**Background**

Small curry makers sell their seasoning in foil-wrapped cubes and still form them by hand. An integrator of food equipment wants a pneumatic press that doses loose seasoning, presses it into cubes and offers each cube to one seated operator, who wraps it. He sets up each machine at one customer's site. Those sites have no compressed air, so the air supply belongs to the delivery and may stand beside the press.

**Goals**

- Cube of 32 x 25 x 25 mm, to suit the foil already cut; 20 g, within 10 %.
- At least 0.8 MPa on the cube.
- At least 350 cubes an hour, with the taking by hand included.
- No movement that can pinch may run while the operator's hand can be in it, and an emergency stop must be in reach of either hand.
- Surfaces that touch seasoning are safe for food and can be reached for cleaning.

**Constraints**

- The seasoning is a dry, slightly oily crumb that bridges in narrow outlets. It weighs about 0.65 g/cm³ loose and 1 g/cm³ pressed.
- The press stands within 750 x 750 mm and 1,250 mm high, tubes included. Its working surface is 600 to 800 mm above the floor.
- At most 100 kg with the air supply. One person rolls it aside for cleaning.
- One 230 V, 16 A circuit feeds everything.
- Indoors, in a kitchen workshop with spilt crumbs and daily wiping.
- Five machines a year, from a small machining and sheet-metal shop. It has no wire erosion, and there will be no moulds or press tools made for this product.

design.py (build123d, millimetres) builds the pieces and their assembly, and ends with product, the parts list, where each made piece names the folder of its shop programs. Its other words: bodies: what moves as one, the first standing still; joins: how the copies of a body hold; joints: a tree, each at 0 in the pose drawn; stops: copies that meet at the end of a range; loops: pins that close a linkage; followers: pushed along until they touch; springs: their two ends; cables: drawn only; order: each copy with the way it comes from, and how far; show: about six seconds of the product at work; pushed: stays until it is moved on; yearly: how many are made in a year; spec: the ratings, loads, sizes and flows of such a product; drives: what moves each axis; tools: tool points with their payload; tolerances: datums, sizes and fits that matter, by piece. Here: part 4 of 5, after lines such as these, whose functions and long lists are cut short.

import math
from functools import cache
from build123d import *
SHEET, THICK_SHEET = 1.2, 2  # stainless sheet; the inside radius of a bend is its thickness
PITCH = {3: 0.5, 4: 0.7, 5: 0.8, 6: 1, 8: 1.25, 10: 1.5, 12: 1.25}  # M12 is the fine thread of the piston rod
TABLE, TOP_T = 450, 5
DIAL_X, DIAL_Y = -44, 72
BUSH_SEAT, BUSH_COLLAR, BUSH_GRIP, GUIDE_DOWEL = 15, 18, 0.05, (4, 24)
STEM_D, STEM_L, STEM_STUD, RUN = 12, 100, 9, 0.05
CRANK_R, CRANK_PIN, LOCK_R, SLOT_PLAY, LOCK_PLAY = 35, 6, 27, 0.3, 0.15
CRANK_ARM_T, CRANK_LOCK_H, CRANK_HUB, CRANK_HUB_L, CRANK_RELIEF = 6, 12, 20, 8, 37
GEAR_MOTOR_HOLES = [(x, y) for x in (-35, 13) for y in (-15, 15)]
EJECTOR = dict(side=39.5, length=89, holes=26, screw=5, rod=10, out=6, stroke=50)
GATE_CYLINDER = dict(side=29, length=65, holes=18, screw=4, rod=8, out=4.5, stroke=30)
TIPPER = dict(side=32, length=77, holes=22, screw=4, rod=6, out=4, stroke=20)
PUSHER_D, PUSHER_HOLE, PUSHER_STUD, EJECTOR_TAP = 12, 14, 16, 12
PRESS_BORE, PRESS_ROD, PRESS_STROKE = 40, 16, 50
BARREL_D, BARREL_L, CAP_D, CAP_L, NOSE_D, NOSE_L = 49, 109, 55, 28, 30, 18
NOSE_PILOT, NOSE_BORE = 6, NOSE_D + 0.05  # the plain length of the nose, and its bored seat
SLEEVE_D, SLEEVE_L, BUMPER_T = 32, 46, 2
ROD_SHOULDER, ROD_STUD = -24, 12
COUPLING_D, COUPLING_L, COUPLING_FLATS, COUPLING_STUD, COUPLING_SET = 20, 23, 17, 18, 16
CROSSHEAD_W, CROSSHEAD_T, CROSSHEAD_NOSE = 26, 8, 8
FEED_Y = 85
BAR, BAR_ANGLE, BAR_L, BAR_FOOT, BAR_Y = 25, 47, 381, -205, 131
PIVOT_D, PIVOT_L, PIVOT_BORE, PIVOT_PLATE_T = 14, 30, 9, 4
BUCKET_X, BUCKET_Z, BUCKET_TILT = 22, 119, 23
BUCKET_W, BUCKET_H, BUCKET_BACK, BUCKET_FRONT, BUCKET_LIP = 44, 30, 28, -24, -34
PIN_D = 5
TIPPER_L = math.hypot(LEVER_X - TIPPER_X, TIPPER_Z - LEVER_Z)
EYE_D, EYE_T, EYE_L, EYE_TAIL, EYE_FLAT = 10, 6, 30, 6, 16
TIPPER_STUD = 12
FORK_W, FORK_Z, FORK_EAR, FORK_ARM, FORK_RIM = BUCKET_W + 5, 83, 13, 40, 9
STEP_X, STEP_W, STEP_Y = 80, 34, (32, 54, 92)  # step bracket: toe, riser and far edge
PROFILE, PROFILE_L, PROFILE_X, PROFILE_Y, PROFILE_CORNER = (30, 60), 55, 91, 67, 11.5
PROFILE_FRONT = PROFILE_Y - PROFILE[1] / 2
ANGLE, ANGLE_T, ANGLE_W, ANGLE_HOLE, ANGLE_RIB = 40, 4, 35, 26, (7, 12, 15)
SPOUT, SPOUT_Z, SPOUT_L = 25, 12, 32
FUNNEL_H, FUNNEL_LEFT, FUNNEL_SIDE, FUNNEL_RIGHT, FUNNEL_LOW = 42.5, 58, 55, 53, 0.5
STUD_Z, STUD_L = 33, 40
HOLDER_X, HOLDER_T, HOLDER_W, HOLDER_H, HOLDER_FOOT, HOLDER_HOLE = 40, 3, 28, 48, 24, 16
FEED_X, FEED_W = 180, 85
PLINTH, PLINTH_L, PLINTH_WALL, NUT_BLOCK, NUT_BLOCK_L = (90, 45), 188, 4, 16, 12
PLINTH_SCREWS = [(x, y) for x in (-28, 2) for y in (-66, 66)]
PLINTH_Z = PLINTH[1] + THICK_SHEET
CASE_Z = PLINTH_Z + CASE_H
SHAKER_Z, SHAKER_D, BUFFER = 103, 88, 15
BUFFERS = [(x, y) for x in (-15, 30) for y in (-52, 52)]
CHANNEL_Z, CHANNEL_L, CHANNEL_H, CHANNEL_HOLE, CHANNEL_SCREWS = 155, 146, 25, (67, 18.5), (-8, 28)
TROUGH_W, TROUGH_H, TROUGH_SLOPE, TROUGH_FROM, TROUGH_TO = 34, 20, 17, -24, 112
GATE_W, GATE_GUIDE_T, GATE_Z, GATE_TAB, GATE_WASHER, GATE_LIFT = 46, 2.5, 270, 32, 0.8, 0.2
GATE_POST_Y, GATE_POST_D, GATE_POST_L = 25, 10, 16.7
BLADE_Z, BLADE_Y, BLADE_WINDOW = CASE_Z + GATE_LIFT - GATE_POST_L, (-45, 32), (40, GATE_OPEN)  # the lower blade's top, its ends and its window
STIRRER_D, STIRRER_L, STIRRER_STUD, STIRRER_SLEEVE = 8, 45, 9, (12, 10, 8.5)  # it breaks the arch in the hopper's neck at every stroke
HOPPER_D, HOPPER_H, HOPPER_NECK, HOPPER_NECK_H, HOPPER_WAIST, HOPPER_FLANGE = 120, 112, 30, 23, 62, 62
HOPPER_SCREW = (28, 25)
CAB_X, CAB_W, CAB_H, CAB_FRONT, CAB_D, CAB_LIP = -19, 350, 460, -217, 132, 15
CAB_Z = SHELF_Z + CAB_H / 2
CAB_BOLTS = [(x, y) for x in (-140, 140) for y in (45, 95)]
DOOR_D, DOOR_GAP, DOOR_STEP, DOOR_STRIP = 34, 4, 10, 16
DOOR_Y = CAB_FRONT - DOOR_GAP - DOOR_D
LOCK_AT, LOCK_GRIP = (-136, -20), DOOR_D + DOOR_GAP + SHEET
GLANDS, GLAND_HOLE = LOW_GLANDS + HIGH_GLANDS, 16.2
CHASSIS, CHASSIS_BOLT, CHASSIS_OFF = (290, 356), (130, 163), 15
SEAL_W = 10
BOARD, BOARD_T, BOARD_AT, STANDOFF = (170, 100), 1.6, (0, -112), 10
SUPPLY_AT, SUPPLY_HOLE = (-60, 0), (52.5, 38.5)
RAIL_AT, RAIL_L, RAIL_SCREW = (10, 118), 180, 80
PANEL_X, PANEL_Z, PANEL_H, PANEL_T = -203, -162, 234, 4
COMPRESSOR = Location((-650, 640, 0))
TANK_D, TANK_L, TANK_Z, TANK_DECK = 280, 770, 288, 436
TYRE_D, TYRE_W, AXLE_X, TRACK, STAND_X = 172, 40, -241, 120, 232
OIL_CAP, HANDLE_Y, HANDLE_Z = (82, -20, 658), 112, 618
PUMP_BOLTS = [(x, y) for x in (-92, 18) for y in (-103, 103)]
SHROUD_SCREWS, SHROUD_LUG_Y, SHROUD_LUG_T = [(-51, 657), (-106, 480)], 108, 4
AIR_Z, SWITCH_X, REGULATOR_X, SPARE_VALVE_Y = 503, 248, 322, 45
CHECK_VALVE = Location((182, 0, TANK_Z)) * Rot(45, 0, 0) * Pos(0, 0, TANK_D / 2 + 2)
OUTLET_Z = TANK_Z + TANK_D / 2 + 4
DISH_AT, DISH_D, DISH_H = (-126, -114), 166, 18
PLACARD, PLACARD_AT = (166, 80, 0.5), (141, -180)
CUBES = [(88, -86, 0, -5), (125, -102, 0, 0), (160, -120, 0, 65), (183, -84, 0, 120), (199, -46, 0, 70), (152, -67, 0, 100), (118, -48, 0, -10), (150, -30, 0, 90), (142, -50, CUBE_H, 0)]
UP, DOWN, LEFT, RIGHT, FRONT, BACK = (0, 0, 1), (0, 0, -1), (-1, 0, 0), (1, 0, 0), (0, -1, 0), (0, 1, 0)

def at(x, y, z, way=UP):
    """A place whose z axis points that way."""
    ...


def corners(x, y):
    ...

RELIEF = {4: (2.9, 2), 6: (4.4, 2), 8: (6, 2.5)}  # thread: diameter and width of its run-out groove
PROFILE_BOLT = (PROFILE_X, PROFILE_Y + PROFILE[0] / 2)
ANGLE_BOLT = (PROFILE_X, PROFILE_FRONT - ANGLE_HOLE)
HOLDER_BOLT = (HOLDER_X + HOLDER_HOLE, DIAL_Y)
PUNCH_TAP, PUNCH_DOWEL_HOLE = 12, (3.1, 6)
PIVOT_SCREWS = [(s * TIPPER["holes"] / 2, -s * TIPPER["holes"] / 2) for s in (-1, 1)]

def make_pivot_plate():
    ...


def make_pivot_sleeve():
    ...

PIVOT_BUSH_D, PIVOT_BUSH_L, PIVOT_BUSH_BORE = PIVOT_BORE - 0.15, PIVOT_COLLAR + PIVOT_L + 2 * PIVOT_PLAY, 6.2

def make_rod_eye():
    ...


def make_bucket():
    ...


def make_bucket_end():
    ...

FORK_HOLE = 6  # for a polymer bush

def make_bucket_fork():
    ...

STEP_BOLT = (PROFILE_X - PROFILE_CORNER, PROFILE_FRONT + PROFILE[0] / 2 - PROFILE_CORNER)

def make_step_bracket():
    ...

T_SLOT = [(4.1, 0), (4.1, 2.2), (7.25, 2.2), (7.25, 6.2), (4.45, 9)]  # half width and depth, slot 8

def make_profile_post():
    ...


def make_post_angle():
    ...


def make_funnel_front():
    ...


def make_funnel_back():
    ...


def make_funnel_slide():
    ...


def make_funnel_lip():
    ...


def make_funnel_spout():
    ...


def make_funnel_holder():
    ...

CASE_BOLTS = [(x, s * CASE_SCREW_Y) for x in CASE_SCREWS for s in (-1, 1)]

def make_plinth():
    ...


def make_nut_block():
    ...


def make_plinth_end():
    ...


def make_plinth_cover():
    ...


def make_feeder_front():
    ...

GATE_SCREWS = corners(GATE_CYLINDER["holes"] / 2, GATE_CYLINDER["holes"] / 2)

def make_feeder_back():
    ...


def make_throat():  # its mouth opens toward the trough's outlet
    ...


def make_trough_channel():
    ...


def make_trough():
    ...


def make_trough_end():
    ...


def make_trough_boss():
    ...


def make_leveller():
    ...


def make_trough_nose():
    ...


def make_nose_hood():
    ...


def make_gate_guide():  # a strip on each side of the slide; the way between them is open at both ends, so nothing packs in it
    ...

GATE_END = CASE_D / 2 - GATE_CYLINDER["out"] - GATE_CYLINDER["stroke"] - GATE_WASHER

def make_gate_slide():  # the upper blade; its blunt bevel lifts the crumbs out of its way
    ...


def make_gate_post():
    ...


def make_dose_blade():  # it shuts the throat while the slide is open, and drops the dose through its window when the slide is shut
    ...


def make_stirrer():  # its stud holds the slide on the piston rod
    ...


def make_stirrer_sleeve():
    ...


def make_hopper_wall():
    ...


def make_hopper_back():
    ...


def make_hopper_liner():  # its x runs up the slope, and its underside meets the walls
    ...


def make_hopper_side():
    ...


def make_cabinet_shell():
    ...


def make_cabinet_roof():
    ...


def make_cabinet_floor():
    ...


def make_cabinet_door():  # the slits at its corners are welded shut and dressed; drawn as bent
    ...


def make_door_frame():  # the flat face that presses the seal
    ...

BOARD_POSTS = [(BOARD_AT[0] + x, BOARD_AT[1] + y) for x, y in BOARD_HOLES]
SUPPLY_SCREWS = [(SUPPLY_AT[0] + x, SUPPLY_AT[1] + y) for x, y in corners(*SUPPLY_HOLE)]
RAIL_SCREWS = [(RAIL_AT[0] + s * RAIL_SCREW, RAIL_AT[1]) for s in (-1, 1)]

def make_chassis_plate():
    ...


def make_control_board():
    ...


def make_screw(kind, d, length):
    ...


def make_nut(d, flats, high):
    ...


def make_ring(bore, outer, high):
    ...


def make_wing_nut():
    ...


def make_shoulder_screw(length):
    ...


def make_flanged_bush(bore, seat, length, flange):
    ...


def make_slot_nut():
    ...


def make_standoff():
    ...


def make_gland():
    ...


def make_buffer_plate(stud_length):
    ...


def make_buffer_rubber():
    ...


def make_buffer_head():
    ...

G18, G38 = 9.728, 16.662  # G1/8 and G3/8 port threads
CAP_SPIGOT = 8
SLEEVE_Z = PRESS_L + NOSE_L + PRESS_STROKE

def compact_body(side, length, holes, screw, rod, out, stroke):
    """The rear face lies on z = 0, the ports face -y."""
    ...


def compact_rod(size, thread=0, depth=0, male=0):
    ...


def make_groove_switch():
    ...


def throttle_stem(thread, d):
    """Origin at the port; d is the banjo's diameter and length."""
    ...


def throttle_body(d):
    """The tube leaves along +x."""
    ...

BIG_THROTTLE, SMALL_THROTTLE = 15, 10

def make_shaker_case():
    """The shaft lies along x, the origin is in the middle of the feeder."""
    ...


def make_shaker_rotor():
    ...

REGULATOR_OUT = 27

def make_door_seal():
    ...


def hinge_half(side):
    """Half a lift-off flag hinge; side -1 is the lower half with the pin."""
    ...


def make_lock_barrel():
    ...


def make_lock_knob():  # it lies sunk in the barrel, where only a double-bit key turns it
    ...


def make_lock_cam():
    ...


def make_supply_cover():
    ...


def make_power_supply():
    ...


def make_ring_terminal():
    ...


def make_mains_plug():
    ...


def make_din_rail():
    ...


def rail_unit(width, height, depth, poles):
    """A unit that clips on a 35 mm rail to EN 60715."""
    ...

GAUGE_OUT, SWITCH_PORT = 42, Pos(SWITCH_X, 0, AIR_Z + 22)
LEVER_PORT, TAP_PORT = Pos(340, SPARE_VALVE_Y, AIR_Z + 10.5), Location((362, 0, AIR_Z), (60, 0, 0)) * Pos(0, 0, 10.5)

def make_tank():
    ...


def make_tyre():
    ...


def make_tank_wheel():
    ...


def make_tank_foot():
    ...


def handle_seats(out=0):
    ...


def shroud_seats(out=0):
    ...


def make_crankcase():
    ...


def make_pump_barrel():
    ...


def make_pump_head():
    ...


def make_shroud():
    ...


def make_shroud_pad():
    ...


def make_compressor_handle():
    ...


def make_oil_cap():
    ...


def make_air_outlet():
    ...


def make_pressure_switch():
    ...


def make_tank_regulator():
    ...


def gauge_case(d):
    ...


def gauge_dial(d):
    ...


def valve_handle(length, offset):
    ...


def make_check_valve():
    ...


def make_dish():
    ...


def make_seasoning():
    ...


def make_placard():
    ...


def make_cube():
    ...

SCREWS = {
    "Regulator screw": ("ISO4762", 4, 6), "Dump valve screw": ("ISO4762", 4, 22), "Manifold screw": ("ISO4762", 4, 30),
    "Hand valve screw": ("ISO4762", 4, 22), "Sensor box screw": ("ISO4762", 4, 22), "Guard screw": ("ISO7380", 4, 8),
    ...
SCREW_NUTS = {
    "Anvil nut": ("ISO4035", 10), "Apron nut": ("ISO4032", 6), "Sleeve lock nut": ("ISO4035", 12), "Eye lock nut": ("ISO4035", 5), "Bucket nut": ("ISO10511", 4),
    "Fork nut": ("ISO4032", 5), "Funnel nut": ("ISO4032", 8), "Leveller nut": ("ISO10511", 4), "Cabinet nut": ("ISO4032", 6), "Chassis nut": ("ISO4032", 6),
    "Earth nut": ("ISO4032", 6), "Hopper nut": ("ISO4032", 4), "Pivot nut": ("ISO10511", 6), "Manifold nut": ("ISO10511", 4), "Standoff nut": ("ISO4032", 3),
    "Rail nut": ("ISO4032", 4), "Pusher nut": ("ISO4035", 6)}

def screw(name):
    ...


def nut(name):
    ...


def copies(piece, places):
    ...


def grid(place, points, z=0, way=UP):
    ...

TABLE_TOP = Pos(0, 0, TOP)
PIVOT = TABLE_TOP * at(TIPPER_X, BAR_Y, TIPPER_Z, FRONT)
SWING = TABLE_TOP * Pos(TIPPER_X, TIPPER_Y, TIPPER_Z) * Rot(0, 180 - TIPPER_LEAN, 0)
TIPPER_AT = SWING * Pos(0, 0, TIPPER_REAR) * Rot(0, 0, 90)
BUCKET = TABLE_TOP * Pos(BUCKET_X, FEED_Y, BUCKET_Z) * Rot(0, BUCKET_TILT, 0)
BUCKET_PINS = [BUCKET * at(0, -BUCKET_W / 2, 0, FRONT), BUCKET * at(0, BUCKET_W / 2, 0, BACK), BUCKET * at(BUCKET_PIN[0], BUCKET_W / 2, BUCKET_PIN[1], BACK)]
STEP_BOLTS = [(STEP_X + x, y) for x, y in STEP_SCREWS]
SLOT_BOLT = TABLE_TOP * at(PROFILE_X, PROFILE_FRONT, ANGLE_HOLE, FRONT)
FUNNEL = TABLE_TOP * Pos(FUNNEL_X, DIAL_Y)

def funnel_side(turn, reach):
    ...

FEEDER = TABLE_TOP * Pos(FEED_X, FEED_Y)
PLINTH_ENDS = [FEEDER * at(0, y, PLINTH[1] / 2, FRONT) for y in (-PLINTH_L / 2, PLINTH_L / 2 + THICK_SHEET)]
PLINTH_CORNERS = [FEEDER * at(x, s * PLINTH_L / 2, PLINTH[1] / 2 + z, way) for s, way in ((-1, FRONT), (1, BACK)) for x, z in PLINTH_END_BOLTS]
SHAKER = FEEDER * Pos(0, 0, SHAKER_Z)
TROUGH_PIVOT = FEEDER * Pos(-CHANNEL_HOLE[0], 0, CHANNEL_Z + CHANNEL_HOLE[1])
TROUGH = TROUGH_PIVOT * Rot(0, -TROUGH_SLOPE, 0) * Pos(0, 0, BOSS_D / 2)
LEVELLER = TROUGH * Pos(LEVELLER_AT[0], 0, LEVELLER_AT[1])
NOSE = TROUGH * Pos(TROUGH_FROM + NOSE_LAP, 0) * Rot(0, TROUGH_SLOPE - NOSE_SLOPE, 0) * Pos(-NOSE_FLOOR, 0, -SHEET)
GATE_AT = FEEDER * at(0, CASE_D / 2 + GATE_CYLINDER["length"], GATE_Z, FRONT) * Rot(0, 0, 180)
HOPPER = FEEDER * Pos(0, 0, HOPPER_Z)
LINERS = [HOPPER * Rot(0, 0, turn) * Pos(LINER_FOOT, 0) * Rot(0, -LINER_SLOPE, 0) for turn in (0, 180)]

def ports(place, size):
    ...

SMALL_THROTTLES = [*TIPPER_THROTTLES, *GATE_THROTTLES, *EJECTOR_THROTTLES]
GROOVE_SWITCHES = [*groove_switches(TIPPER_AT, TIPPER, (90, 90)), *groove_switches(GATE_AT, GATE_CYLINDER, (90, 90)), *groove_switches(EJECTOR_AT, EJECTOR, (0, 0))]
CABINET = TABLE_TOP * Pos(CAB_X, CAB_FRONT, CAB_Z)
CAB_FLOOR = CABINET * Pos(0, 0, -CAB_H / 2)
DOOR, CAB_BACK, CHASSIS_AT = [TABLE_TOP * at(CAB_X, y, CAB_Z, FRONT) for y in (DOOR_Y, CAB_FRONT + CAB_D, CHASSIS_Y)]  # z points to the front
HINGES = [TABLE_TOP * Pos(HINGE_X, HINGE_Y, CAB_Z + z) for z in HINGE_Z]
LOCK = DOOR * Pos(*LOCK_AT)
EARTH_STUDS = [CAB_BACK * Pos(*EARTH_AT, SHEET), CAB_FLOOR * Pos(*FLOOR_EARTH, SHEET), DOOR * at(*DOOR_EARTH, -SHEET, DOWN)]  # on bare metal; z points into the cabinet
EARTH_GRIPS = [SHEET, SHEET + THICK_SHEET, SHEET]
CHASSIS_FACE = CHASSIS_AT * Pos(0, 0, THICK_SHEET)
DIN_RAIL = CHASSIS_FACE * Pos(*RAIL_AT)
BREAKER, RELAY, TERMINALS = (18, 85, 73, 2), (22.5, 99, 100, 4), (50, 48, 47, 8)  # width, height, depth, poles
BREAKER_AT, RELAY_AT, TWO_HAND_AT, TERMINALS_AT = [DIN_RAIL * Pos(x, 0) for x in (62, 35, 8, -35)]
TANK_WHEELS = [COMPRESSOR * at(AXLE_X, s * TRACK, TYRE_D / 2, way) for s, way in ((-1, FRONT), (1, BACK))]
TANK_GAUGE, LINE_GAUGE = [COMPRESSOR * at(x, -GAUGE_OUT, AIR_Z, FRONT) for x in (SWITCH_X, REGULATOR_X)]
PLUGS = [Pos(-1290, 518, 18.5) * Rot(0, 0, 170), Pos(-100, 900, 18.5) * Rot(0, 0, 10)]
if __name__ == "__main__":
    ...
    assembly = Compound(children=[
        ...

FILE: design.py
        PIVOT * Pos(0, 0, PIVOT_BUSH_L) * make_ring(6.4, 12, 1.6),  # Pivot washer-1
        PIVOT * Pos(0, 0, PIVOT_BUSH_L + 1.6) * screw("Pivot screw"),  # Pivot screw-1
        PIVOT * at(0, 0, -BAR, DOWN) * nut("Pivot nut"),  # Pivot nut-1
        SWING * at(0, -PIVOT_L / 2, 0, BACK) * make_pivot_sleeve(),  # Pivot sleeve-1
        SWING * Pos(0, 0, PIVOT_D / 2) * make_pivot_plate(),  # Pivot plate-1
        *copies(screw("Tipper screw"), grid(SWING, PIVOT_SCREWS, PIVOT_D / 2, DOWN)),  # Tipper screw
        TIPPER_AT * compact_body(**TIPPER),  # Tipper cylinder-1
        TIPPER_AT * Pos(0, 0, TIPPER["stroke"]) * compact_rod(TIPPER, 5, male=TIPPER_STUD),  # Tipper rod-1
        SWING * at(0, 0, TIPPER_L - EYE_L, DOWN) * nut("Eye lock nut"),  # Eye lock nut-1
        SWING * at(0, 0, TIPPER_L, DOWN) * make_rod_eye(),  # Rod eye-1
        *copies(throttle_stem(5, SMALL_THROTTLE), SMALL_THROTTLES),  # Throttle stem
        *copies(throttle_body(SMALL_THROTTLE), SMALL_THROTTLES),  # Throttle body
        *copies(make_groove_switch(), GROOVE_SWITCHES),  # Groove switch
        BUCKET * make_bucket(),  # Bucket-1
        BUCKET * Location(Plane.YZ.offset(BUCKET_BACK - THICK_SHEET)) * Pos(0, -BUCKET_H / 2) * make_bucket_end(),  # Bucket end-1
        *copies(make_shoulder_screw(4), BUCKET_PINS[:2]),  # Trunnion screw
        *copies(make_flanged_bush(PIN_D + 0.04, FORK_HOLE, 3, 10), [pin * Pos(0, 0, (FORK_W - BUCKET_W) / 2) for pin in BUCKET_PINS[:2]]),  # Fork bush
        BUCKET_PINS[2] * make_shoulder_screw(10),  # Lever screw-1
        *copies(nut("Bucket nut"), [pin * at(0, 0, -THICK_SHEET, DOWN) for pin in BUCKET_PINS[:2]]),  # Bucket nut
        BUCKET_PINS[2] * at(0, 0, -THICK_SHEET, DOWN) * Rot(0, 0, 90) * make_nut(4, 9, 3.5),  # Lever nut-1
        TABLE_TOP * Pos(BUCKET_X, FEED_Y, FORK_Z) * make_bucket_fork(),  # Bucket fork-1
        TABLE_TOP * Pos(STEP_X, STEP_Y[1], PROFILE_L) * make_step_bracket(),  # Step bracket-1
        *copies(screw("Fork screw"), grid(TABLE_TOP, STEP_BOLTS, FORK_Z + 2 * THICK_SHEET)),  # Fork screw
        *copies(nut("Fork nut"), grid(TABLE_TOP, STEP_BOLTS, FORK_Z, DOWN)),  # Fork nut
        *copies(make_ring(5.3, 10, 1), [TABLE_TOP * Pos(*STEP_BOLT, PROFILE_L + THICK_SHEET), TABLE_TOP * Pos(*ANGLE_BOLT, ANGLE_T)]),  # Post washer
        TABLE_TOP * Pos(*STEP_BOLT, PROFILE_L + THICK_SHEET + 1) * screw("Step screw"),  # Step screw-1
        TABLE_TOP * Pos(PROFILE_X, PROFILE_Y) * make_profile_post(),  # Profile post-1
        TABLE_TOP * at(*PROFILE_BOLT, -TOP_T, DOWN) * screw("Post screw"),  # Post screw-1
        TABLE_TOP * Pos(PROFILE_X, PROFILE_FRONT) * Rot(0, 0, 180) * make_post_angle(),  # Post angle-1
        TABLE_TOP * Pos(*ANGLE_BOLT, ANGLE_T + 1) * screw("Angle screw"),  # Angle screw-1
        SLOT_BOLT * Pos(0, 0, ANGLE_T) * make_ring(6.4, 12, 1.6),  # Slot washer-1
        SLOT_BOLT * Pos(0, 0, ANGLE_T + 1.6) * screw("Slot screw"),  # Slot screw-1
        SLOT_BOLT * Pos(0, 0, -T_SLOT[1][1]) * Rot(0, 0, 90) * make_slot_nut(),  # Slot nut-1
        FUNNEL * Pos(0, 0, SPOUT_Z) * make_funnel_spout(),  # Funnel spout-1
        funnel_side(180, FUNNEL_SIDE) * make_funnel_front(),  # Funnel front-1
        funnel_side(0, FUNNEL_SIDE) * make_funnel_back(),  # Funnel back-1
        funnel_side(90, FUNNEL_LEFT) * make_funnel_slide(),  # Funnel slide-1
        funnel_side(270, FUNNEL_RIGHT) * make_funnel_lip(),  # Funnel lip-1
        FUNNEL * at(SPOUT / 2, 0, STUD_Z, LEFT) * make_screw("ROD", 8, STUD_L),  # Funnel stud-1
        TABLE_TOP * Pos(HOLDER_X, DIAL_Y) * make_funnel_holder(),  # Funnel holder-1
        *copies(nut("Funnel nut"), [TABLE_TOP * at(x, DIAL_Y, STUD_Z, way) for x, way in ((HOLDER_X, LEFT), (HOLDER_X + HOLDER_T, RIGHT))]),  # Funnel nut
        TABLE_TOP * Pos(*HOLDER_BOLT, HOLDER_T) * screw("Holder screw"),  # Holder screw-1

        FEEDER * Pos(0, 0, PLINTH[1] / 2) * make_plinth(),  # Plinth-1
        *copies(screw("Plinth screw"), grid(FEEDER, PLINTH_SCREWS, -TOP_T, DOWN)),  # Plinth screw
        *copies(make_nut(6, 11, 5), grid(FEEDER, PLINTH_SCREWS, PLINTH_WALL)),  # Plinth nut
        *copies(make_nut_block(), PLINTH_CORNERS),  # Nut block
        *copies(make_plinth_end(), PLINTH_ENDS),  # Plinth end
        *copies(screw("Plinth end bolt"), [corner * Pos(0, 0, THICK_SHEET) for corner in PLINTH_CORNERS]),  # Plinth end bolt
        FEEDER * Pos(0, 0, PLINTH[1]) * make_plinth_cover(),  # Plinth cover-1
        *copies(make_buffer_plate(10), grid(FEEDER, BUFFERS, PLINTH_Z)),  # Buffer foot
        *copies(make_buffer_rubber(), grid(FEEDER, BUFFERS, PLINTH_Z)),  # Buffer rubber
        *copies(make_buffer_head(), grid(FEEDER, BUFFERS, PLINTH_Z)),  # Buffer head
        *copies(make_ring(4.3, 8, 0.5), grid(FEEDER, BUFFERS, PLINTH_Z + BUFFER + 4)),  # Buffer washer
        *copies(screw("Buffer screw"), grid(FEEDER, BUFFERS, PLINTH_Z + BUFFER + 4.5)),  # Buffer screw
        SHAKER * make_shaker_case(),  # Shaker motor-1
        SHAKER * make_shaker_rotor(),  # Shaker rotor-1
        FEEDER * Pos(0, 0, CHANNEL_Z) * make_trough_channel(),  # Trough channel-1
        *copies(screw("Channel screw"), grid(FEEDER, [(x, 0) for x in CHANNEL_SCREWS], CHANNEL_Z + THICK_SHEET)),  # Channel screw
        TROUGH * make_trough(),  # Trough-1
        TROUGH * Location(Plane.YZ.offset(TROUGH_TO - SHEET)) * make_trough_end(),  # Trough end-1
        TROUGH_PIVOT * at(0, -TROUGH_W / 2, 0, BACK) * make_trough_boss(),  # Trough boss-1
        TROUGH_PIVOT * at(0, TROUGH_W / 2 + THICK_SHEET, 0, BACK) * screw("Trough bolt"),  # Trough bolt-1
        TROUGH_PIVOT * at(0, -TROUGH_W / 2 - THICK_SHEET, 0, FRONT) * make_ring(5.1, 9.2, 1.2),  # Wing washer-1
        TROUGH_PIVOT * at(0, -TROUGH_W / 2 - THICK_SHEET - 1.2, 0, FRONT) * Rot(0, 0, 70) * make_wing_nut(),  # Wing nut-1
        NOSE * make_trough_nose(),  # Trough nose-1
        NOSE * make_nose_hood(),  # Nose hood-1
        LEVELLER * make_leveller(),  # Leveller-1
        LEVELLER * at(0, -TROUGH_W / 2, 0, FRONT) * screw("Leveller screw"),  # Leveller screw-1
        LEVELLER * at(0, 2 * SHEET - TROUGH_W / 2, 0, BACK) * nut("Leveller nut"),  # Leveller nut-1
        FEEDER * Pos(0, 0, PLINTH_Z) * make_feeder_front(),  # Feeder front-1
        FEEDER * Pos(0, 0, PLINTH_Z) * make_feeder_back(),  # Feeder back-1
        *copies(screw("Case screw"), grid(FEEDER, CASE_BOLTS, PLINTH_Z + THICK_SHEET)),  # Case screw
        FEEDER * Pos(0, 0, CASE_Z - THICK_SHEET) * make_throat(),  # Throat-1
        *copies(make_gate_guide(), [FEEDER * Pos(0, 0, CASE_Z) * Rot(0, 0, turn) for turn in (0, 180)]),  # Gate guide

        FEEDER * Pos(0, 0, CASE_Z + GATE_LIFT) * make_gate_slide(),  # Gate slide-1
        FEEDER * Pos(0, GATE_POST_Y, CASE_Z + GATE_LIFT) * make_gate_post(),  # Gate post-1
        FEEDER * Pos(0, 0, BLADE_Z - SHEET) * make_dose_blade(),  # Dose blade-1
        FEEDER * at(0, GATE_POST_Y, BLADE_Z - SHEET, DOWN) * screw("Gate screw"),  # Gate screw-1
        FEEDER * at(0, GATE_END - THICK_SHEET, GATE_Z, BACK) * make_stirrer(),  # Stirrer-1
        FEEDER * at(0, GATE_END, GATE_Z, BACK) * make_ring(4.3, 9, GATE_WASHER),  # Gate washer-1
        GATE_AT * compact_body(**GATE_CYLINDER),  # Gate cylinder-1
        GATE_AT * Pos(0, 0, GATE_CYLINDER["stroke"]) * compact_rod(GATE_CYLINDER, 4, 8),  # Gate rod-1
        *copies(screw("Gate cylinder screw"), grid(GATE_AT, GATE_SCREWS, GATE_CYLINDER["length"] + THICK_SHEET)),  # Gate cylinder screw
        HOPPER * Rot(0, 0, 180) * make_hopper_wall(),  # Hopper wall-1
        HOPPER * make_hopper_back(),  # Hopper back-1
        FEEDER * at(0, HOPPER_NECK / 2, GATE_Z, BACK) * make_stirrer_sleeve(),  # Stirrer sleeve-1
        *copies(make_hopper_liner(), LINERS),  # Hopper liner
        *copies(make_hopper_side(), [HOPPER * Location(Plane.YZ.offset(x)) for x in (-FEED_W / 2, FEED_W / 2 - SHEET)]),  # Hopper side
        *copies(screw("Hopper screw"), grid(FEEDER, corners(*HOPPER_SCREW), CASE_Z - THICK_SHEET, DOWN)),  # Hopper screw
        *copies(nut("Hopper nut"), grid(HOPPER, corners(*HOPPER_SCREW), SHEET)),  # Hopper nut

        CABINET * make_cabinet_shell(),  # Cabinet shell-1
        CAB_FLOOR * make_cabinet_floor(),  # Cabinet floor-1
        CABINET * Pos(0, 0, CAB_H / 2) * Rot(0, 180, 0) * make_cabinet_roof(),  # Cabinet roof-1
        *copies(screw("Cabinet screw"), grid(CAB_FLOOR, CAB_BOLTS, SHEET)),  # Cabinet screw
        *copies(nut("Cabinet nut"), grid(CAB_FLOOR, CAB_BOLTS, -THICK_SHEET, DOWN)),  # Cabinet nut
        CABINET * at(0, 0, 0, FRONT) * make_door_seal(),  # Door seal-1
        TABLE_TOP * Pos(CAB_X, DOOR_Y, CAB_Z) * make_cabinet_door(),  # Cabinet door-1
        DOOR * Pos(0, 0, -DOOR_D) * make_door_frame(),  # Door frame-1
        *copies(hinge_half(-1), HINGES),  # Hinge pin half
        *copies(hinge_half(1), HINGES),  # Hinge door half
        LOCK * make_lock_barrel(),  # Lock barrel-1
        LOCK * make_lock_knob(),  # Lock knob-1
        LOCK * Pos(0, 0, -LOCK_GRIP) * make_lock_cam(),  # Lock cam-1
        LOCK * at(0, 0, -LOCK_GRIP - 3, DOWN) * screw("Lock screw"),  # Lock screw-1
        LOCK * at(0, 0, -SHEET, DOWN) * make_nut(22, 27, 4),  # Door nut-1
        *copies(make_gland(), grid(CAB_BACK, GLANDS, 0, DOWN)),  # Gland
        *copies(make_nut(16, 22, 5), grid(CAB_BACK, GLANDS, SHEET)),  # Gland nut
        *copies(screw("Earth screw"), [place * at(0, 0, -grip, DOWN) for place, grip in zip(EARTH_STUDS, EARTH_GRIPS)]),  # Earth screw
        *copies(nut("Earth nut"), [place * Pos(0, 0, z) for place in EARTH_STUDS for z in (0, 6)]),  # Earth nut
        *copies(make_ring_terminal(), [place * Pos(0, 0, 5.2) for place in EARTH_STUDS]),  # Earth terminal
        CHASSIS_AT * make_chassis_plate(),  # Chassis plate-1
        *copies(make_ring(6.2, 12, CHASSIS_OFF), grid(CAB_BACK, corners(*CHASSIS_BOLT), SHEET)),  # Chassis spacer
        *copies(screw("Chassis screw"), grid(CAB_BACK, corners(*CHASSIS_BOLT), 0, DOWN)),  # Chassis screw
        *copies(nut("Chassis nut"), grid(CHASSIS_FACE, corners(*CHASSIS_BOLT))),  # Chassis nut
        CHASSIS_FACE * Pos(*SUPPLY_AT) * make_power_supply(),  # Power supply-1
        CHASSIS_FACE * Pos(*SUPPLY_AT) * make_supply_cover(),  # Supply cover-1
        *copies(screw("Supply screw"), grid(CHASSIS_AT, SUPPLY_SCREWS, 0, DOWN)),  # Supply screw
        *copies(make_standoff(), grid(CHASSIS_FACE, BOARD_POSTS)),  # Standoff
        *copies(nut("Standoff nut"), grid(CHASSIS_AT, BOARD_POSTS, 0, DOWN)),  # Standoff nut
        CHASSIS_FACE * Pos(*BOARD_AT, STANDOFF) * make_control_board(),  # Control board-1
        *copies(screw("Board screw"), grid(CHASSIS_FACE, BOARD_POSTS, STANDOFF + BOARD_T)),  # Board screw
        DIN_RAIL * make_din_rail(),  # DIN rail-1
        *copies(screw("Rail screw"), grid(CHASSIS_FACE, RAIL_SCREWS, 1)),  # Rail screw
        *copies(nut("Rail nut"), grid(CHASSIS_AT, RAIL_SCREWS, 0, DOWN)),  # Rail nut
        BREAKER_AT * rail_unit(*BREAKER),  # Breaker-1
        RELAY_AT * rail_unit(*RELAY),  # Safety relay-1
        TWO_HAND_AT * rail_unit(*RELAY),  # Two-hand relay-1
        TERMINALS_AT * rail_unit(*TERMINALS),  # Terminal block-1

        COMPRESSOR * make_tank(),  # Compressor tank-1
        *copies(make_tyre(), TANK_WHEELS),  # Compressor tyre
        *copies(make_tank_wheel(), TANK_WHEELS),  # Compressor wheel
        *copies(make_ring(13.95, 38, 2), [wheel * Pos(0, 0, 17.3) for wheel in TANK_WHEELS]),  # Compressor hub washer
        *copies(make_tank_foot(), grid(COMPRESSOR, [(STAND_X, -80), (STAND_X, 80)])),  # Compressor foot
        COMPRESSOR * make_crankcase(),  # Compressor crankcase-1
        COMPRESSOR * make_pump_barrel(),  # Compressor barrel-1
        COMPRESSOR * make_pump_head(),  # Compressor head-1
        COMPRESSOR * make_shroud(),  # Compressor shroud-1
        COMPRESSOR * make_shroud_pad(),  # Compressor shroud pad-1
        *copies(screw("Shroud screw"), [COMPRESSOR * seat for seat in shroud_seats(SHROUD_LUG_T)]),  # Shroud screw
        *copies(screw("Pump bolt"), grid(COMPRESSOR, PUMP_BOLTS, TANK_DECK + 10)),  # Pump bolt
        COMPRESSOR * make_compressor_handle(),  # Compressor handle-1
        *copies(screw("Handle screw"), [COMPRESSOR * seat for seat in handle_seats(20)]),  # Handle screw
        COMPRESSOR * Pos(*OIL_CAP) * Rot(0, 0, -30) * make_oil_cap(),  # Compressor oil cap-1
        COMPRESSOR * make_air_outlet(),  # Compressor outlet-1
        COMPRESSOR * make_pressure_switch(),  # Compressor switch-1
        COMPRESSOR * make_tank_regulator(),  # Compressor regulator-1
        TANK_GAUGE * gauge_case(62),  # Compressor tank gauge-1
        TANK_GAUGE * gauge_dial(62),  # Compressor tank dial-1
        LINE_GAUGE * gauge_case(48),  # Compressor line gauge-1
        LINE_GAUGE * gauge_dial(48),  # Compressor line dial-1
        COMPRESSOR * LEVER_PORT * valve_handle(40, 14),  # Compressor lever-1
        COMPRESSOR * TAP_PORT * Rot(0, 0, 50) * valve_handle(26, 0),  # Compressor tap-1
        COMPRESSOR * CHECK_VALVE * make_check_valve(),  # Compressor check valve-1
        *copies(make_mains_plug(), PLUGS),  # Mains plug

        TABLE_TOP * Pos(*PLACARD_AT) * make_placard(),  # Placard-1
        TABLE_TOP * Pos(*DISH_AT) * make_dish(),  # Dish-1
        TABLE_TOP * Pos(*DISH_AT, 4) * make_seasoning(),  # Seasoning-1
        *copies(make_cube(), [TABLE_TOP * Pos(x, y, z) * Rot(0, 0, turn) for x, y, z, turn in CUBES]),  # Cube
    ])


# ---------------------------------------------------------------- product

STAINLESS, TOOL_STEEL, ALUMINIUM, ACETAL, BRONZE, STEEL = "stainless steel 304", "stainless steel 420", "aluminium 6061-T6", "acetal (POM)", "phosphor bronze", "steel DC01"
MADE = {
    (STAINLESS, "stainless steel"): [
        "Leg", "Top rail", "Cross rail", "Foot plate", "Table top", "Shelf", "Air panel", "Dial", "Dial post", "Punch stem", "Punch spring", "Dial shaft",
        "Deck spacer", "Pusher", "Sensor apron", "Drive guard", "Press cheek", "Press spacer", "Press plate", "Rod coupling", "Crosshead", "Inclined bar", "Bar cap", "Bar sleeve",
        "Pivot sleeve", "Pivot plate", "Bucket", "Bucket end", "Bucket fork", "Step bracket", "Funnel spout", "Funnel front", "Funnel back", "Funnel slide", "Funnel lip",
        "Funnel holder", "Plinth", "Nut block", "Plinth end", "Plinth cover", "Trough channel", "Trough", "Trough end", "Trough boss", "Trough nose", "Nose hood", "Leveller",
        "Feeder front", "Feeder back", "Throat", "Gate slide", "Hopper wall", "Hopper side",
        "Hopper back", "Hopper liner", "Gate post", "Dose blade", "Stirrer", "Stirrer sleeve", "Tie pillar", "Switch panel"],
    (TOOL_STEEL, "stainless steel"): ["Die", "Lower punch", "Upper punch", "Pilot pin"],
    (ALUMINIUM, "aluminium"): ["Guide disc", "Bearing housing", "Bearing plate", "Drive plate", "Pillar", "Index crank"],
    ("aluminium 6063-T6", "aluminium"): ["Profile post", "Post angle"],
    (ACETAL, "white plastic"): ["Geneva wheel", "Gate guide", "Stem bush"],
    (BRONZE, "bronze"): ["Pivot bush", "Rod eye"],  # free of lead, as they work above the funnel
    (STEEL, "#5b6069 paint"): ["Cabinet shell", "Cabinet floor", "Cabinet roof", "Cabinet door", "Door frame"],
    ("galvanised steel DX51D", "zinc steel"): ["Chassis plate"],
    ("FR4", "green plastic"): ["Control board"]}


def thread(place, d, length, male=False, pitch=None):
    """A thread from that place along its -z."""
    return {"male": male, "d": d, "pitch": pitch or PITCH[d], "from": point(place), "to": point(place, 0, 0, -length)}


def pipe(place, male=False):
    return thread(place, G38, 10 if male else 12, male, 1.337)


def point(place, x=0, y=0, z=0):
    return [round(v, 3) for v in (place * Pos(x, y, z)).position]


def heading(place, x=0, y=0, z=1):
    return [round(v, 4) for v in ((place * Pos(x, y, z)).position - place.position).normalized()]


def unit(name, finish, grams=None, threads=(), material=None, **more):
    return {"bought": name, "finish": finish, "material": material or finish, **({"grams": grams} if grams else {}), **({"threads": list(threads)} if threads else {}), **more}


def standard(name):
    return {"bought": name, "finish": "stainless steel"}


def compact_threads(size):
    ends = [at(x, y, z, way) for x, y in corners(size["holes"] / 2, size["holes"] / 2) for z, way in ((0, DOWN), (size["length"], UP))]
    return [*(thread(end, size["screw"], 2 * size["screw"]) for end in ends), *(thread(port, 5, 4.5) for port in ports(HERE, size))]


def rod_tip(size, z=0):
    return Pos(0, 0, size["length"] + size["out"] + z)


HERE, G18_PITCH = Location(), 0.907
CASTOR = "swivel castor 75 x 25, M10 x 25, brake, 60 kg"
PRESS_UNIT = "round air cylinder 40 x 50, through rod, magnetic piston, 10 bar"
EJECTOR_UNIT, GATE_UNIT = "compact air cylinder 25 x 50, inside thread M6, magnetic piston", "compact air cylinder 16 x 30, inside thread M4, magnetic piston"
TIPPER_UNIT = "square air cylinder 16 x 20, outside thread M5, magnetic piston"
GEAR_MOTOR_UNIT = "worm gear motor 58 x 40, 24 V 0.7 A, 30 rpm, 1.8 N m"
SHAKER_UNIT = "vibration motor 24 V 40 W, 3000 rpm, foot mounted"
MANIFOLD_UNIT = "manifold of four 5/2 solenoid valves, spring return, separate pilot port, 8 bar, 24 V 3 W coils"
DUMP_UNIT = "3/2 solenoid valve with soft start, normally shut and vented, G1/8, 24 V 3 W"
BAND_UNIT = "reed switch 24 V with lamp and band clip for a 40 mm cylinder"
BUFFER_UNIT = "rubber buffer mount 15 x 15 M4, 40 Shore A, stud 10 mm and tapped hole"
BIG_THROTTLE_UNIT, THROTTLE_UNIT = "one-way throttle G1/8, push-in 6", "one-way throttle M5, push-in 6"
HINGE_UNIT, LOCK_UNIT = "weld-on lift-off flag hinge 50", "quarter-turn cabinet lock M22 with double-bit insert, opened by a key"
BUTTON_UNIT = "sealed push button 22 mm with full guard and moulded cable, 1 NO + 1 NC, 24 V 3 A"
STOP_UNIT = "sealed emergency stop button 22 mm with moulded cable, mushroom 40, 2 NC, 24 V 3 A"
SUPPLY_UNIT = "enclosed power supply 230 V to 24 V 4.5 A, 108 W, fused, with terminal cover"
SLEEVE_UNIT = "stroke adjusting sleeve with bumper for a 40 mm cylinder, M12 x 1.25"
TANK_UNIT, PUMP_UNIT = "air receiver 45 litres, 10 bar, on wheels", "piston compressor with motor 230 V 2.2 kW, thermal cut-out and shroud"
OUTLET_UNIT = "pressure switch 8 to 10 bar, 230 V 16 A, with safety valve, regulator and two ball valves"
TANK_OUTLET, REGULATOR_PORT = Pos(SWITCH_X, 0, OUTLET_Z), at(REGULATOR_X + 22, 0, AIR_Z, RIGHT)
BLACK, STEEL_LOOK = "black plastic", "stainless steel"
CAP_THREADS = [thread(at(0, 0, CAP_L, DOWN), PRESS_BORE, CAP_SPIGOT, True, 1), thread(at(CAP_D / 2 - 2, 0, 11, RIGHT), G18, 8, pitch=G18_PITCH)]
FRONT_NOSE, REAR_NOSE = [thread(Pos(0, 0, -plain), NOSE_D, NOSE_L - plain, True, 1.5) for plain in (NOSE_PILOT, 0)]
BUTTON_THREAD = [thread(HERE, 22, 13, True, 1.5)]

BOUGHT = {
    "Castor head": unit(CASTOR, "zinc steel", 70, [thread(Pos(0, 0, 25), 10, 25, True)]),
    "Castor fork": unit(CASTOR, "zinc steel", 130),
    "Castor wheel": unit(CASTOR, "grey plastic", 80, material="PP"),
    "Filter regulator": unit("filter regulator G1/8, 0.5 to 8 bar, with bracket and push-in fittings 8", "aluminium", 220,
                             [thread(Pos(0, 0, REGULATOR_OUT + 20), G18, 9, pitch=G18_PITCH)]),
    "Line gauge": unit("pressure gauge 40, back entry G1/8, 10 bar", BLACK, 60, [thread(HERE, G18, 8, True, G18_PITCH)], "brass"),
    "Dump valve": unit(DUMP_UNIT, "aluminium", 80), "Dump valve coil": unit(DUMP_UNIT, BLACK, 45, material="PA6"),
    "Valve manifold": unit(MANIFOLD_UNIT, "aluminium", 560), "Valve coil": unit(MANIFOLD_UNIT, BLACK, 45, material="PA6"),
    "Shut-off valve": unit("3/2 hand valve, push-in 10 and 8", BLACK, 40, material="PBT-GF30"),
    "Sensor box": unit("sensor distribution box, 12 keyed snap-in M8 sockets with plugs, 24 V", BLACK, 185, material="PA6"),
    "Branch piece": unit("push-in Y piece 8, 8 and 6", BLACK, 12, material="PBT-GF30"),
    # The polymer bushes are sold oversize for an H7 seat; drawn as pressed in
    "Fork bush": unit("flanged plain bush 5 x 6 x 3, food-grade polymer", "white plastic", 0.1, material=ACETAL),
    "Pilot bush": unit("flanged plain bush 8 x 10 x 5.5, food-grade polymer", "white plastic", 0.4, material=ACETAL),
    "Spring seat": unit("large washer DIN 440 M6", STEEL_LOOK), "Wheel washer": unit("large washer ISO 7093 M5", STEEL_LOOK),
    # The bearings are stainless, 2RS, with food-grade grease; balls and seals are left out
    "Bearing inner ring": standard("BEARING 6003"), "Bearing outer ring": standard("BEARING 6003"),
    "Upper bearing inner ring": standard("BEARING 6005"), "Upper bearing outer ring": standard("BEARING 6005"),
    "Circlip": unit("external circlip DIN 471 17 x 1", STEEL_LOOK, material="stainless spring steel 301", flexible=True),
    "Guide dowel": standard(f"ISO2338 {GUIDE_DOWEL[0]}x{GUIDE_DOWEL[1]}"), "Deck washer": standard("ISO7089 M8"),
    "Post washer": standard("ISO7089 M5"), "Slot washer": standard("ISO7089 M6"),
    "Crank pin": standard(f"ISO2338 {CRANK_PIN}x{CRANK_ARM_T + CRANK_LOCK_H}"), "Punch dowel": standard("ISO2338 3x10"),
    "Gear motor": unit(GEAR_MOTOR_UNIT, "zinc steel", 340, [thread(Pos(x, y), 4, 6) for x, y in GEAR_MOTOR_HOLES]),
    "Gear motor shaft": unit(GEAR_MOTOR_UNIT, "steel", 20),
    "Ejector cylinder": unit(EJECTOR_UNIT, "aluminium", 230, compact_threads(EJECTOR)),
    "Ejector rod": unit(EJECTOR_UNIT, STEEL_LOOK, 55, [thread(rod_tip(EJECTOR), 6, EJECTOR_TAP)]),
    "Gate cylinder": unit(GATE_UNIT, "aluminium", 92, compact_threads(GATE_CYLINDER)),
    "Gate rod": unit(GATE_UNIT, STEEL_LOOK, 22, [thread(rod_tip(GATE_CYLINDER), 4, 8)]),
    "Tipper cylinder": unit(TIPPER_UNIT, "aluminium", 140, compact_threads(TIPPER)),
    "Tipper rod": unit(TIPPER_UNIT, STEEL_LOOK, 20, [thread(rod_tip(TIPPER, TIPPER_STUD), 5, TIPPER_STUD, True)]),
    "Proximity sensor": unit("inductive proximity sensor M8 x 50, PNP, 24 V, 3 mm", STEEL_LOOK, 18, [thread(HERE, 8, 48, True, 1)]),
    "Sensor nut": standard("ISO4035 M8x1"),
    "Cube sensor": unit("miniature photoelectric sensor with background suppression, on its angled foot, PNP, 24 V, 100 mm", BLACK, 15, material="PBT-GF30"),
    "Press front cap": unit(PRESS_UNIT, "black paint", 160, [*CAP_THREADS, FRONT_NOSE], "aluminium"),
    "Press barrel": unit(PRESS_UNIT, "aluminium", 185, [thread(end, PRESS_BORE, CAP_SPIGOT, pitch=1) for end in (at(0, 0, 0, DOWN), at(0, 0, BARREL_L))]),
    "Press rear cap": unit(PRESS_UNIT, "#5d4478 paint", 160, [*CAP_THREADS, REAR_NOSE], "aluminium"),
    "Press rod": unit(PRESS_UNIT, "chrome", 540, [thread(Pos(0, 0, ROD_SHOULDER), 12, ROD_STUD, True), thread(Pos(0, 0, SLEEVE_Z + SLEEVE_L + 9), 12, SLEEVE_L - 11, True)], "steel"),
    "Stroke sleeve": unit(SLEEVE_UNIT, "chrome", 220, [thread(Pos(0, 0, SLEEVE_L), 12, SLEEVE_L - 24)], "steel"),
    "Sleeve bumper": unit(SLEEVE_UNIT, "white plastic", 1, material="PA6"),
    "Nose nut": unit("cylinder nose nut M30 x 1.5", "zinc steel", 55, [thread(Pos(0, 0, 10), NOSE_D, 10, pitch=1.5)]),
    "Band switch": unit(BAND_UNIT, BLACK, 12, material="PA6"), "Switch band": unit(BAND_UNIT, STEEL_LOOK, 2, flexible=True),
    "Grommet": unit("open grommet for a 32 hole in 5 mm plate", "black rubber", 5, material="rubber"),
    "Groove switch": unit("reed switch 24 V for a cylinder's groove, with clamp screw", BLACK, 4, material="PA6"),
    "Cable tie": unit("cable tie 3.6 x 200", BLACK, 1, material="PA6", flexible=True),
    "Press throttle stem": unit(BIG_THROTTLE_UNIT, "nickel", 22, [thread(HERE, G18, 0.4 * BIG_THROTTLE, True, G18_PITCH)], "brass"),
    "Press throttle body": unit(BIG_THROTTLE_UNIT, BLACK, 5, material="PBT-GF30"),
    "Throttle stem": unit(THROTTLE_UNIT, "nickel", 7, [thread(HERE, 5, 0.4 * SMALL_THROTTLE, True)], "brass"),
    "Throttle body": unit(THROTTLE_UNIT, BLACK, 2, material="PBT-GF30"),
    "Pivot washer": standard("ISO7089 M6"), "Gate washer": standard("ISO7089 M4"), "Wing nut": standard("DIN315 M5"), "Funnel stud": standard(f"ROD M8x{STUD_L}"),
    "Buffer washer": unit("serrated lock washer DIN 6798 M4", STEEL_LOOK), "Wing washer": unit("spring lock washer DIN 127 M5", STEEL_LOOK),  # drawn flat
    "Plinth nut": unit("weld nut DIN 929 M6", STEEL_LOOK, threads=[thread(Pos(0, 0, 5), 6, 5)]),
    "Lever nut": unit("weld nut DIN 929 M4", STEEL_LOOK, threads=[thread(Pos(0, 0, 3.5), 4, 3.5)]),
    "Trunnion screw": unit("shoulder screw 5 x 4, M4", STEEL_LOOK, threads=[thread(HERE, 4, 8, True)]),
    "Lever screw": unit("shoulder screw 5 x 10, M4", STEEL_LOOK, threads=[thread(HERE, 4, 8, True)]),
    "Slot nut": unit("slot nut, slot 8, M6", "zinc steel", threads=[thread(Pos(0, 0, 1.2), 6, 7.6)]),
    "Buffer foot": unit(BUFFER_UNIT, "zinc steel", 2.9, [thread(HERE, 4, 10, True)]),
    "Buffer rubber": unit(BUFFER_UNIT, "black rubber", 2.4, material="rubber"),
    "Buffer head": unit(BUFFER_UNIT, "zinc steel", 2.3, [thread(Pos(0, 0, BUFFER), 4, 4)]),
    "Shaker motor": unit(SHAKER_UNIT, "#9a9ea1 paint", 1700, [thread(Pos(x, 0, CHANNEL_Z - SHAKER_Z), 5, 10) for x in CHANNEL_SCREWS], "aluminium"),
    "Shaker rotor": unit(SHAKER_UNIT, "steel", 600),
    "Door seal": unit(f"self-adhesive soft polyurethane foam seal {SEAL_W} x 6", BLACK, 15, material="foam"),
    "Hinge pin half": unit(HINGE_UNIT, "#5b6069 paint", material="steel"), "Hinge door half": unit(HINGE_UNIT, "#5b6069 paint", material="steel"),
    "Lock barrel": unit(LOCK_UNIT, "chrome", 35, [thread(HERE, 22, 18, True, 1.5)], "zinc"),
    "Lock knob": unit(LOCK_UNIT, "chrome", 40, [thread(at(0, 0, -LOCK_GRIP - 2.8, DOWN), 5, 10)], "zinc"), "Lock cam": unit("ramped cam for a quarter-turn lock, 8 square", "zinc steel"),
    **{name: unit("panel nut M22 x 1.5", "zinc steel", threads=[thread(Pos(0, 0, 4), 22, 4, pitch=1.5)]) for name in ("Door nut", "Button nut")},
    "Main switch": unit("main switch, 2 poles, 230 V 16 A, in a sealed box with two cord grips, for a 22 mm hole", "light grey plastic", 180,
                        [thread(Pos(0, 0, PANEL_T + 9), 22, PANEL_T + 9, True, 1.5)], "PC"),
    "Main switch handle": unit("padlockable handle for the main switch", "red plastic", 25, [thread(at(0, 0, 0, DOWN), 22, 11, pitch=1.5)], "PC"),
    "Push button": unit(BUTTON_UNIT, "chrome", 70, BUTTON_THREAD, "zinc"), "Push button cap": unit(BUTTON_UNIT, "green plastic", 2, material="PC"),
    "Emergency stop": unit(STOP_UNIT, "yellow plastic", 50, BUTTON_THREAD, "PA6"), "Emergency stop head": unit(STOP_UNIT, "red plastic", 15, material="PC"),
    "Gland": {"bought": "GLAND M16"}, "Gland nut": unit("gland lock nut M16 x 1.5", "grey plastic", threads=[thread(Pos(0, 0, 5), 16, 5, pitch=1.5)], material="PA6"),
    "Earth terminal": unit("crimp ring terminal M6, 1.5-2.5 mm2", "tin", 1.5, material="copper"),
    "Chassis spacer": unit(f"aluminium spacer 6.2 x 12 x {CHASSIS_OFF}", "aluminium"),
    "Power supply": unit(SUPPLY_UNIT, "aluminium", 340, [thread(at(x, y, 0, DOWN), 3, 4) for x, y in corners(*SUPPLY_HOLE)]),
    "Supply cover": unit(SUPPLY_UNIT, "clear", 3, material="PC"),
    "Standoff": unit(f"hexagon standoff M3 x {STANDOFF}, male and female", "brass", threads=[thread(HERE, 3, 6, True), thread(Pos(0, 0, STANDOFF), 3, 7)]),
    "DIN rail": unit(f"top-hat rail EN 60715, 35 x 7.5 x {RAIL_L}", "zinc steel"),
    "Breaker": unit("residual-current circuit breaker with overcurrent trip, 230 V 6 A 30 mA, with clip for a 35 mm rail", "light grey plastic", 130, material="PA6"),
    "Safety relay": unit("safety relay 24 V, contacts 6 A, with clip for a 35 mm rail", "yellow plastic", 180, material="PA6"),
    "Two-hand relay": unit("two-hand control relay to ISO 13851 type IIIC, 24 V, contacts 6 A, with clip for a 35 mm rail", "yellow plastic", 180, material="PA6"),
    "Terminal block": unit("eight rail terminals 2.5 mm2, three of them earth terminals, with clip for a 35 mm rail", "grey plastic", 80, material="PA6"),
    "Compressor tank": unit(TANK_UNIT, "#141f8c paint", 13000, [*(thread(Pos(x, y, TANK_DECK), 8, 6) for x, y in PUMP_BOLTS), *(pipe(port) for port in (CHECK_VALVE, TANK_OUTLET)),
                                                                    *(thread(at(STAND_X, y, 20, DOWN), 8, 14) for y in (-80, 80))], "steel"),
    "Compressor tyre": unit(TANK_UNIT, "black rubber", 180, material="PVC"), "Compressor wheel": unit(TANK_UNIT, "white plastic", 120, material="PP"),
    "Compressor hub washer": unit(TANK_UNIT, "zinc steel", 14),
    "Compressor foot": unit("machine foot 48 with M8 stud", "black rubber", 30, [thread(Pos(0, 0, 32), 8, 12, True)], "PVC"),
    "Compressor crankcase": unit(PUMP_UNIT, "aluminium", 8200, [pipe(Pos(*OIL_CAP)), *(thread(seat, 8, 18) for seat in handle_seats()), *(thread(seat, 5, 10) for seat in shroud_seats())]),
    "Compressor barrel": unit(PUMP_UNIT, "black paint", 900, material="cast iron"), "Compressor head": unit(PUMP_UNIT, "aluminium", 450),
    "Compressor shroud": unit(PUMP_UNIT, BLACK, 600, material="PP"), "Compressor shroud pad": unit(PUMP_UNIT, "white plastic", 2, material="foam"),
    "Compressor handle": unit("the compressor's tubular handle", "chrome", 550, material="steel"),
    "Compressor oil cap": unit("oil filler and breather G3/8", "red plastic", 10, [pipe(HERE, True)], "PP"),
    "Compressor outlet": unit(OUTLET_UNIT, "brass", 300, [pipe(TANK_OUTLET, True), thread(REGULATOR_PORT, 16, 44, True, 1.5), thread(SWITCH_PORT, G18, 8, True, G18_PITCH),
                                                          thread(LEVER_PORT, 6, 6), thread(TAP_PORT, 6, 6), thread(at(SWITCH_X, -GAUGE_OUT, AIR_Z, FRONT), G18, 9, pitch=G18_PITCH)]),
    "Compressor switch": unit(OUTLET_UNIT, "#cfcab4 plastic", 250, [thread(SWITCH_PORT, G18, 8, pitch=G18_PITCH)], "ABS"),
    **{f"Compressor {handle}": unit(OUTLET_UNIT, "red plastic", 3, [thread(HERE, 6, 6, True)], "PA6") for handle in ("lever", "tap")},
    "Compressor regulator": unit(OUTLET_UNIT, BLACK, 160, [thread(REGULATOR_PORT, 16, 44, pitch=1.5), thread(at(REGULATOR_X, -GAUGE_OUT, AIR_Z, FRONT), G18, 9, pitch=G18_PITCH)], "zinc"),
    **{f"Compressor {use} gauge": unit(f"air gauge {d}, G1/8, 12 bar", BLACK, 60, [thread(HERE, G18, 8, True, G18_PITCH)], "brass") for use, d in (("tank", 62), ("line", 48))},
    **{f"Compressor {use} dial": unit(f"air gauge {d}, G1/8, 12 bar", "white plastic", 5, material="ABS") for use, d in (("tank", 62), ("line", 48))},
    "Compressor check valve": unit("compressor check valve G3/8 with unloader port", "brass", 150, [pipe(HERE, True)]),
    "Mains plug": unit("moulded earthed mains plug 230 V 16 A", BLACK, 40, material="PVC"),
    "Placard": unit("laminated name card", "white", 7, material="card", prop=True),
    "Dish": unit("china dish 166", "white", 210, material="porcelain", prop=True),
    "Seasoning": unit("loose curry seasoning", "#8a4a22 paint", 70, material="seasoning", prop=True),
    "Cube": unit("seasoning cube in foil", "aluminium", 20, material="seasoning", prop=True),
    **{name: standard(f"{kind} M{d}x{length}") for name, (kind, d, length) in SCREWS.items()},
    **{name: standard(f"{kind} M{d}") for name, (kind, d) in SCREW_NUTS.items()},
    "Sleeve lock nut": standard("ISO4035 M12x1.25")}

PIECES = {name: {"folder": name.lower().replace(" ", "_"), "material": material, "finish": finish} for (material, finish), names in MADE.items() for name in names}
PIECES["Punch stem"]["threads"] = [thread(Pos(0, 0, STEM_STUD), 6, STEM_STUD - RELIEF[6][1], True)]
PIECES["Lower punch"]["threads"] = [thread(at(0, 0, 0, DOWN), 6, STEM_STUD + 1)]
PIECES["Rod coupling"]["threads"] = [thread(Pos(0, 0, -CROSSHEAD_T), 8, COUPLING_STUD - CROSSHEAD_T, True)]
PIECES["Stirrer"]["threads"] = [thread(Pos(0, 0, STIRRER_STUD), 4, STIRRER_STUD - RELIEF[4][1], True)]
PIECES["Pusher"]["threads"] = [thread(Pos(0, 0, PUSHER_STUD), 6, PUSHER_STUD - RELIEF[6][1], True)]
PIECES["Upper punch"]["threads"] = [thread(HERE, 8, PUNCH_TAP)]


def each(name, *numbers):
    """The names of copies 1 to n, or of first to last."""
    first, last = (1, *numbers)[-2:]
    return [f"{name}-{k}" for k in range(first, last + 1)]


def one(*names):
    return [f"{name}-1" for name in names]


def joined(how, *pairs):
    return [[a if a[-1].isdigit() else f"{a}-1", b if b[-1].isdigit() else f"{b}-1", how] for a, b in pairs]


def put(names, way=UP, travel=40, **more):
    return {"put": names if isinstance(names, list) else one(names), "from": list(way), "travel": travel, **more}


def group(name, *steps):
    return {"group": name, "steps": list(steps)}


def first(*names):
    return {"put": [name if name[-1].isdigit() else f"{name}-1" for name in names]}


def throttles(kind, numbers, places, travel=30):
    return [put([f"{kind} stem-{k}", f"{kind} body-{k}"], heading(place), travel) for k, place in zip(numbers, places)]


def earth_stud(k, travel):
    place, stack = EARTH_STUDS[k - 1], (f"Earth nut-{2 * k - 1}", f"Earth terminal-{k}", f"Earth nut-{2 * k}")
    return [put([f"Earth screw-{k}"], heading(place, 0, 0, -1)), *[put([copy], heading(place), travel) for copy in stack]]


FOUR = range(1, 5)
LEG_RAILS = {1: (1, 2, 3), 2: (1, 3, 4), 3: (2, 4, 1), 4: (2, 1, 2)}  # the top rail and the two low rails at each leg
JOINS = [
    *joined("weld", *[(f"Leg-{k}", other) for k, (top, a, b) in LEG_RAILS.items() for other in (f"Top rail-{top}", f"Cross rail-{a}", f"Cross rail-{b}", f"Foot plate-{k}")],
            *[(f"Cross rail-{side}", f"Top rail-{k}") for side in (5, 6) for k in (1, 2)],
            *[("Table top", rail) for rail in (*each("Top rail", 2), *each("Cross rail", 5, 6))], *[("Shelf", rail) for rail in each("Cross rail", 4)],
            ("Air panel", "Leg-1"), ("Air panel", "Leg-4"), ("Switch panel", "Cross rail-6"),
            ("Inclined bar", "Table top"), ("Bar cap", "Inclined bar"), ("Bar sleeve", "Inclined bar"), ("Pivot sleeve", "Pivot plate"),
            *[("Funnel spout", f"Funnel {wall}") for wall in ("front", "back", "slide", "lip", "stud")],
            *[(f"Funnel {a}", f"Funnel {b}") for a in ("front", "back") for b in ("slide", "lip")],
            *[("Plinth", block) for block in (*each("Nut block", 4), *each("Plinth nut", 4))], ("Bucket", "Bucket end"), ("Bucket", "Lever nut"),
            ("Trough", "Trough end"), ("Trough", "Trough boss"), ("Trough", "Trough nose"), ("Trough nose", "Nose hood"),
            ("Feeder front", "Feeder back"), ("Feeder front", "Throat"), ("Gate slide", "Gate post"), ("Hopper back", "Stirrer sleeve"),
            *[(wall, other) for wall in ("Hopper wall", "Hopper back") for other in (*each("Hopper side", 2), *each("Hopper liner", 2))],
            ("Hopper side-2", "Hopper liner-1"), ("Hopper side-1", "Hopper liner-2"),
            ("Cabinet shell", "Cabinet floor"), ("Cabinet shell", "Cabinet roof"), ("Cabinet door", "Door frame"),
            *[("Cabinet shell", half) for half in each("Hinge pin half", 2)], *[("Cabinet door", half) for half in each("Hinge door half", 2)]),
    *joined("press", *[("Guide disc", bush) for bush in each("Stem bush", 4)], ("Press plate", "Pilot bush"), *[("Bucket fork", bush) for bush in each("Fork bush", 2)],
            ("Index crank", "Crank pin"), ("Crosshead", "Punch dowel"),
            *[("Guide disc", dowel) for dowel in each("Guide dowel", 4)], ("Dial shaft", "Upper bearing inner ring"), ("Dial shaft", "Bearing inner ring")),
    *joined("glue", ("Bearing housing", "Upper bearing outer ring"), ("Bearing housing", "Bearing outer ring")),
    *joined("clamp", *[("Press barrel", clip) for clip in each("Switch band", 2)],
            *[(f"{cylinder} cylinder", f"Groove switch-{2 * k + n}") for k, cylinder in enumerate(("Tipper", "Gate", "Ejector")) for n in (1, 2)],
            *[("DIN rail", name) for name in ("Breaker", "Safety relay", "Two-hand relay", "Terminal block")]),
    *joined("tie", ("Cable tie", "Press barrel")),
    *joined("glue", ("Door seal", "Cabinet shell")),
    *joined("glue", *[(f"Compressor {use} gauge", f"Compressor {use} dial") for use in ("tank", "line")]),  # a bought gauge's dial lies behind a snap-in window
    *joined("press", *[(f"Compressor wheel-{k}", f"Compressor tyre-{k}") for k in (1, 2)]),  # the tyres come stretched onto their rims
    *joined("press", *[("Compressor tank", washer) for washer in each("Compressor hub washer", 2)]),
    *joined("rests", ("Placard", "Table top"), ("Dish", "Table top"), ("Seasoning", "Dish"), *[(cube, "Table top") for cube in each("Cube", 8)], ("Cube-9", "Cube-6"), ("Cube-9", "Cube-7"), ("Cube-9", "Cube-8"))]
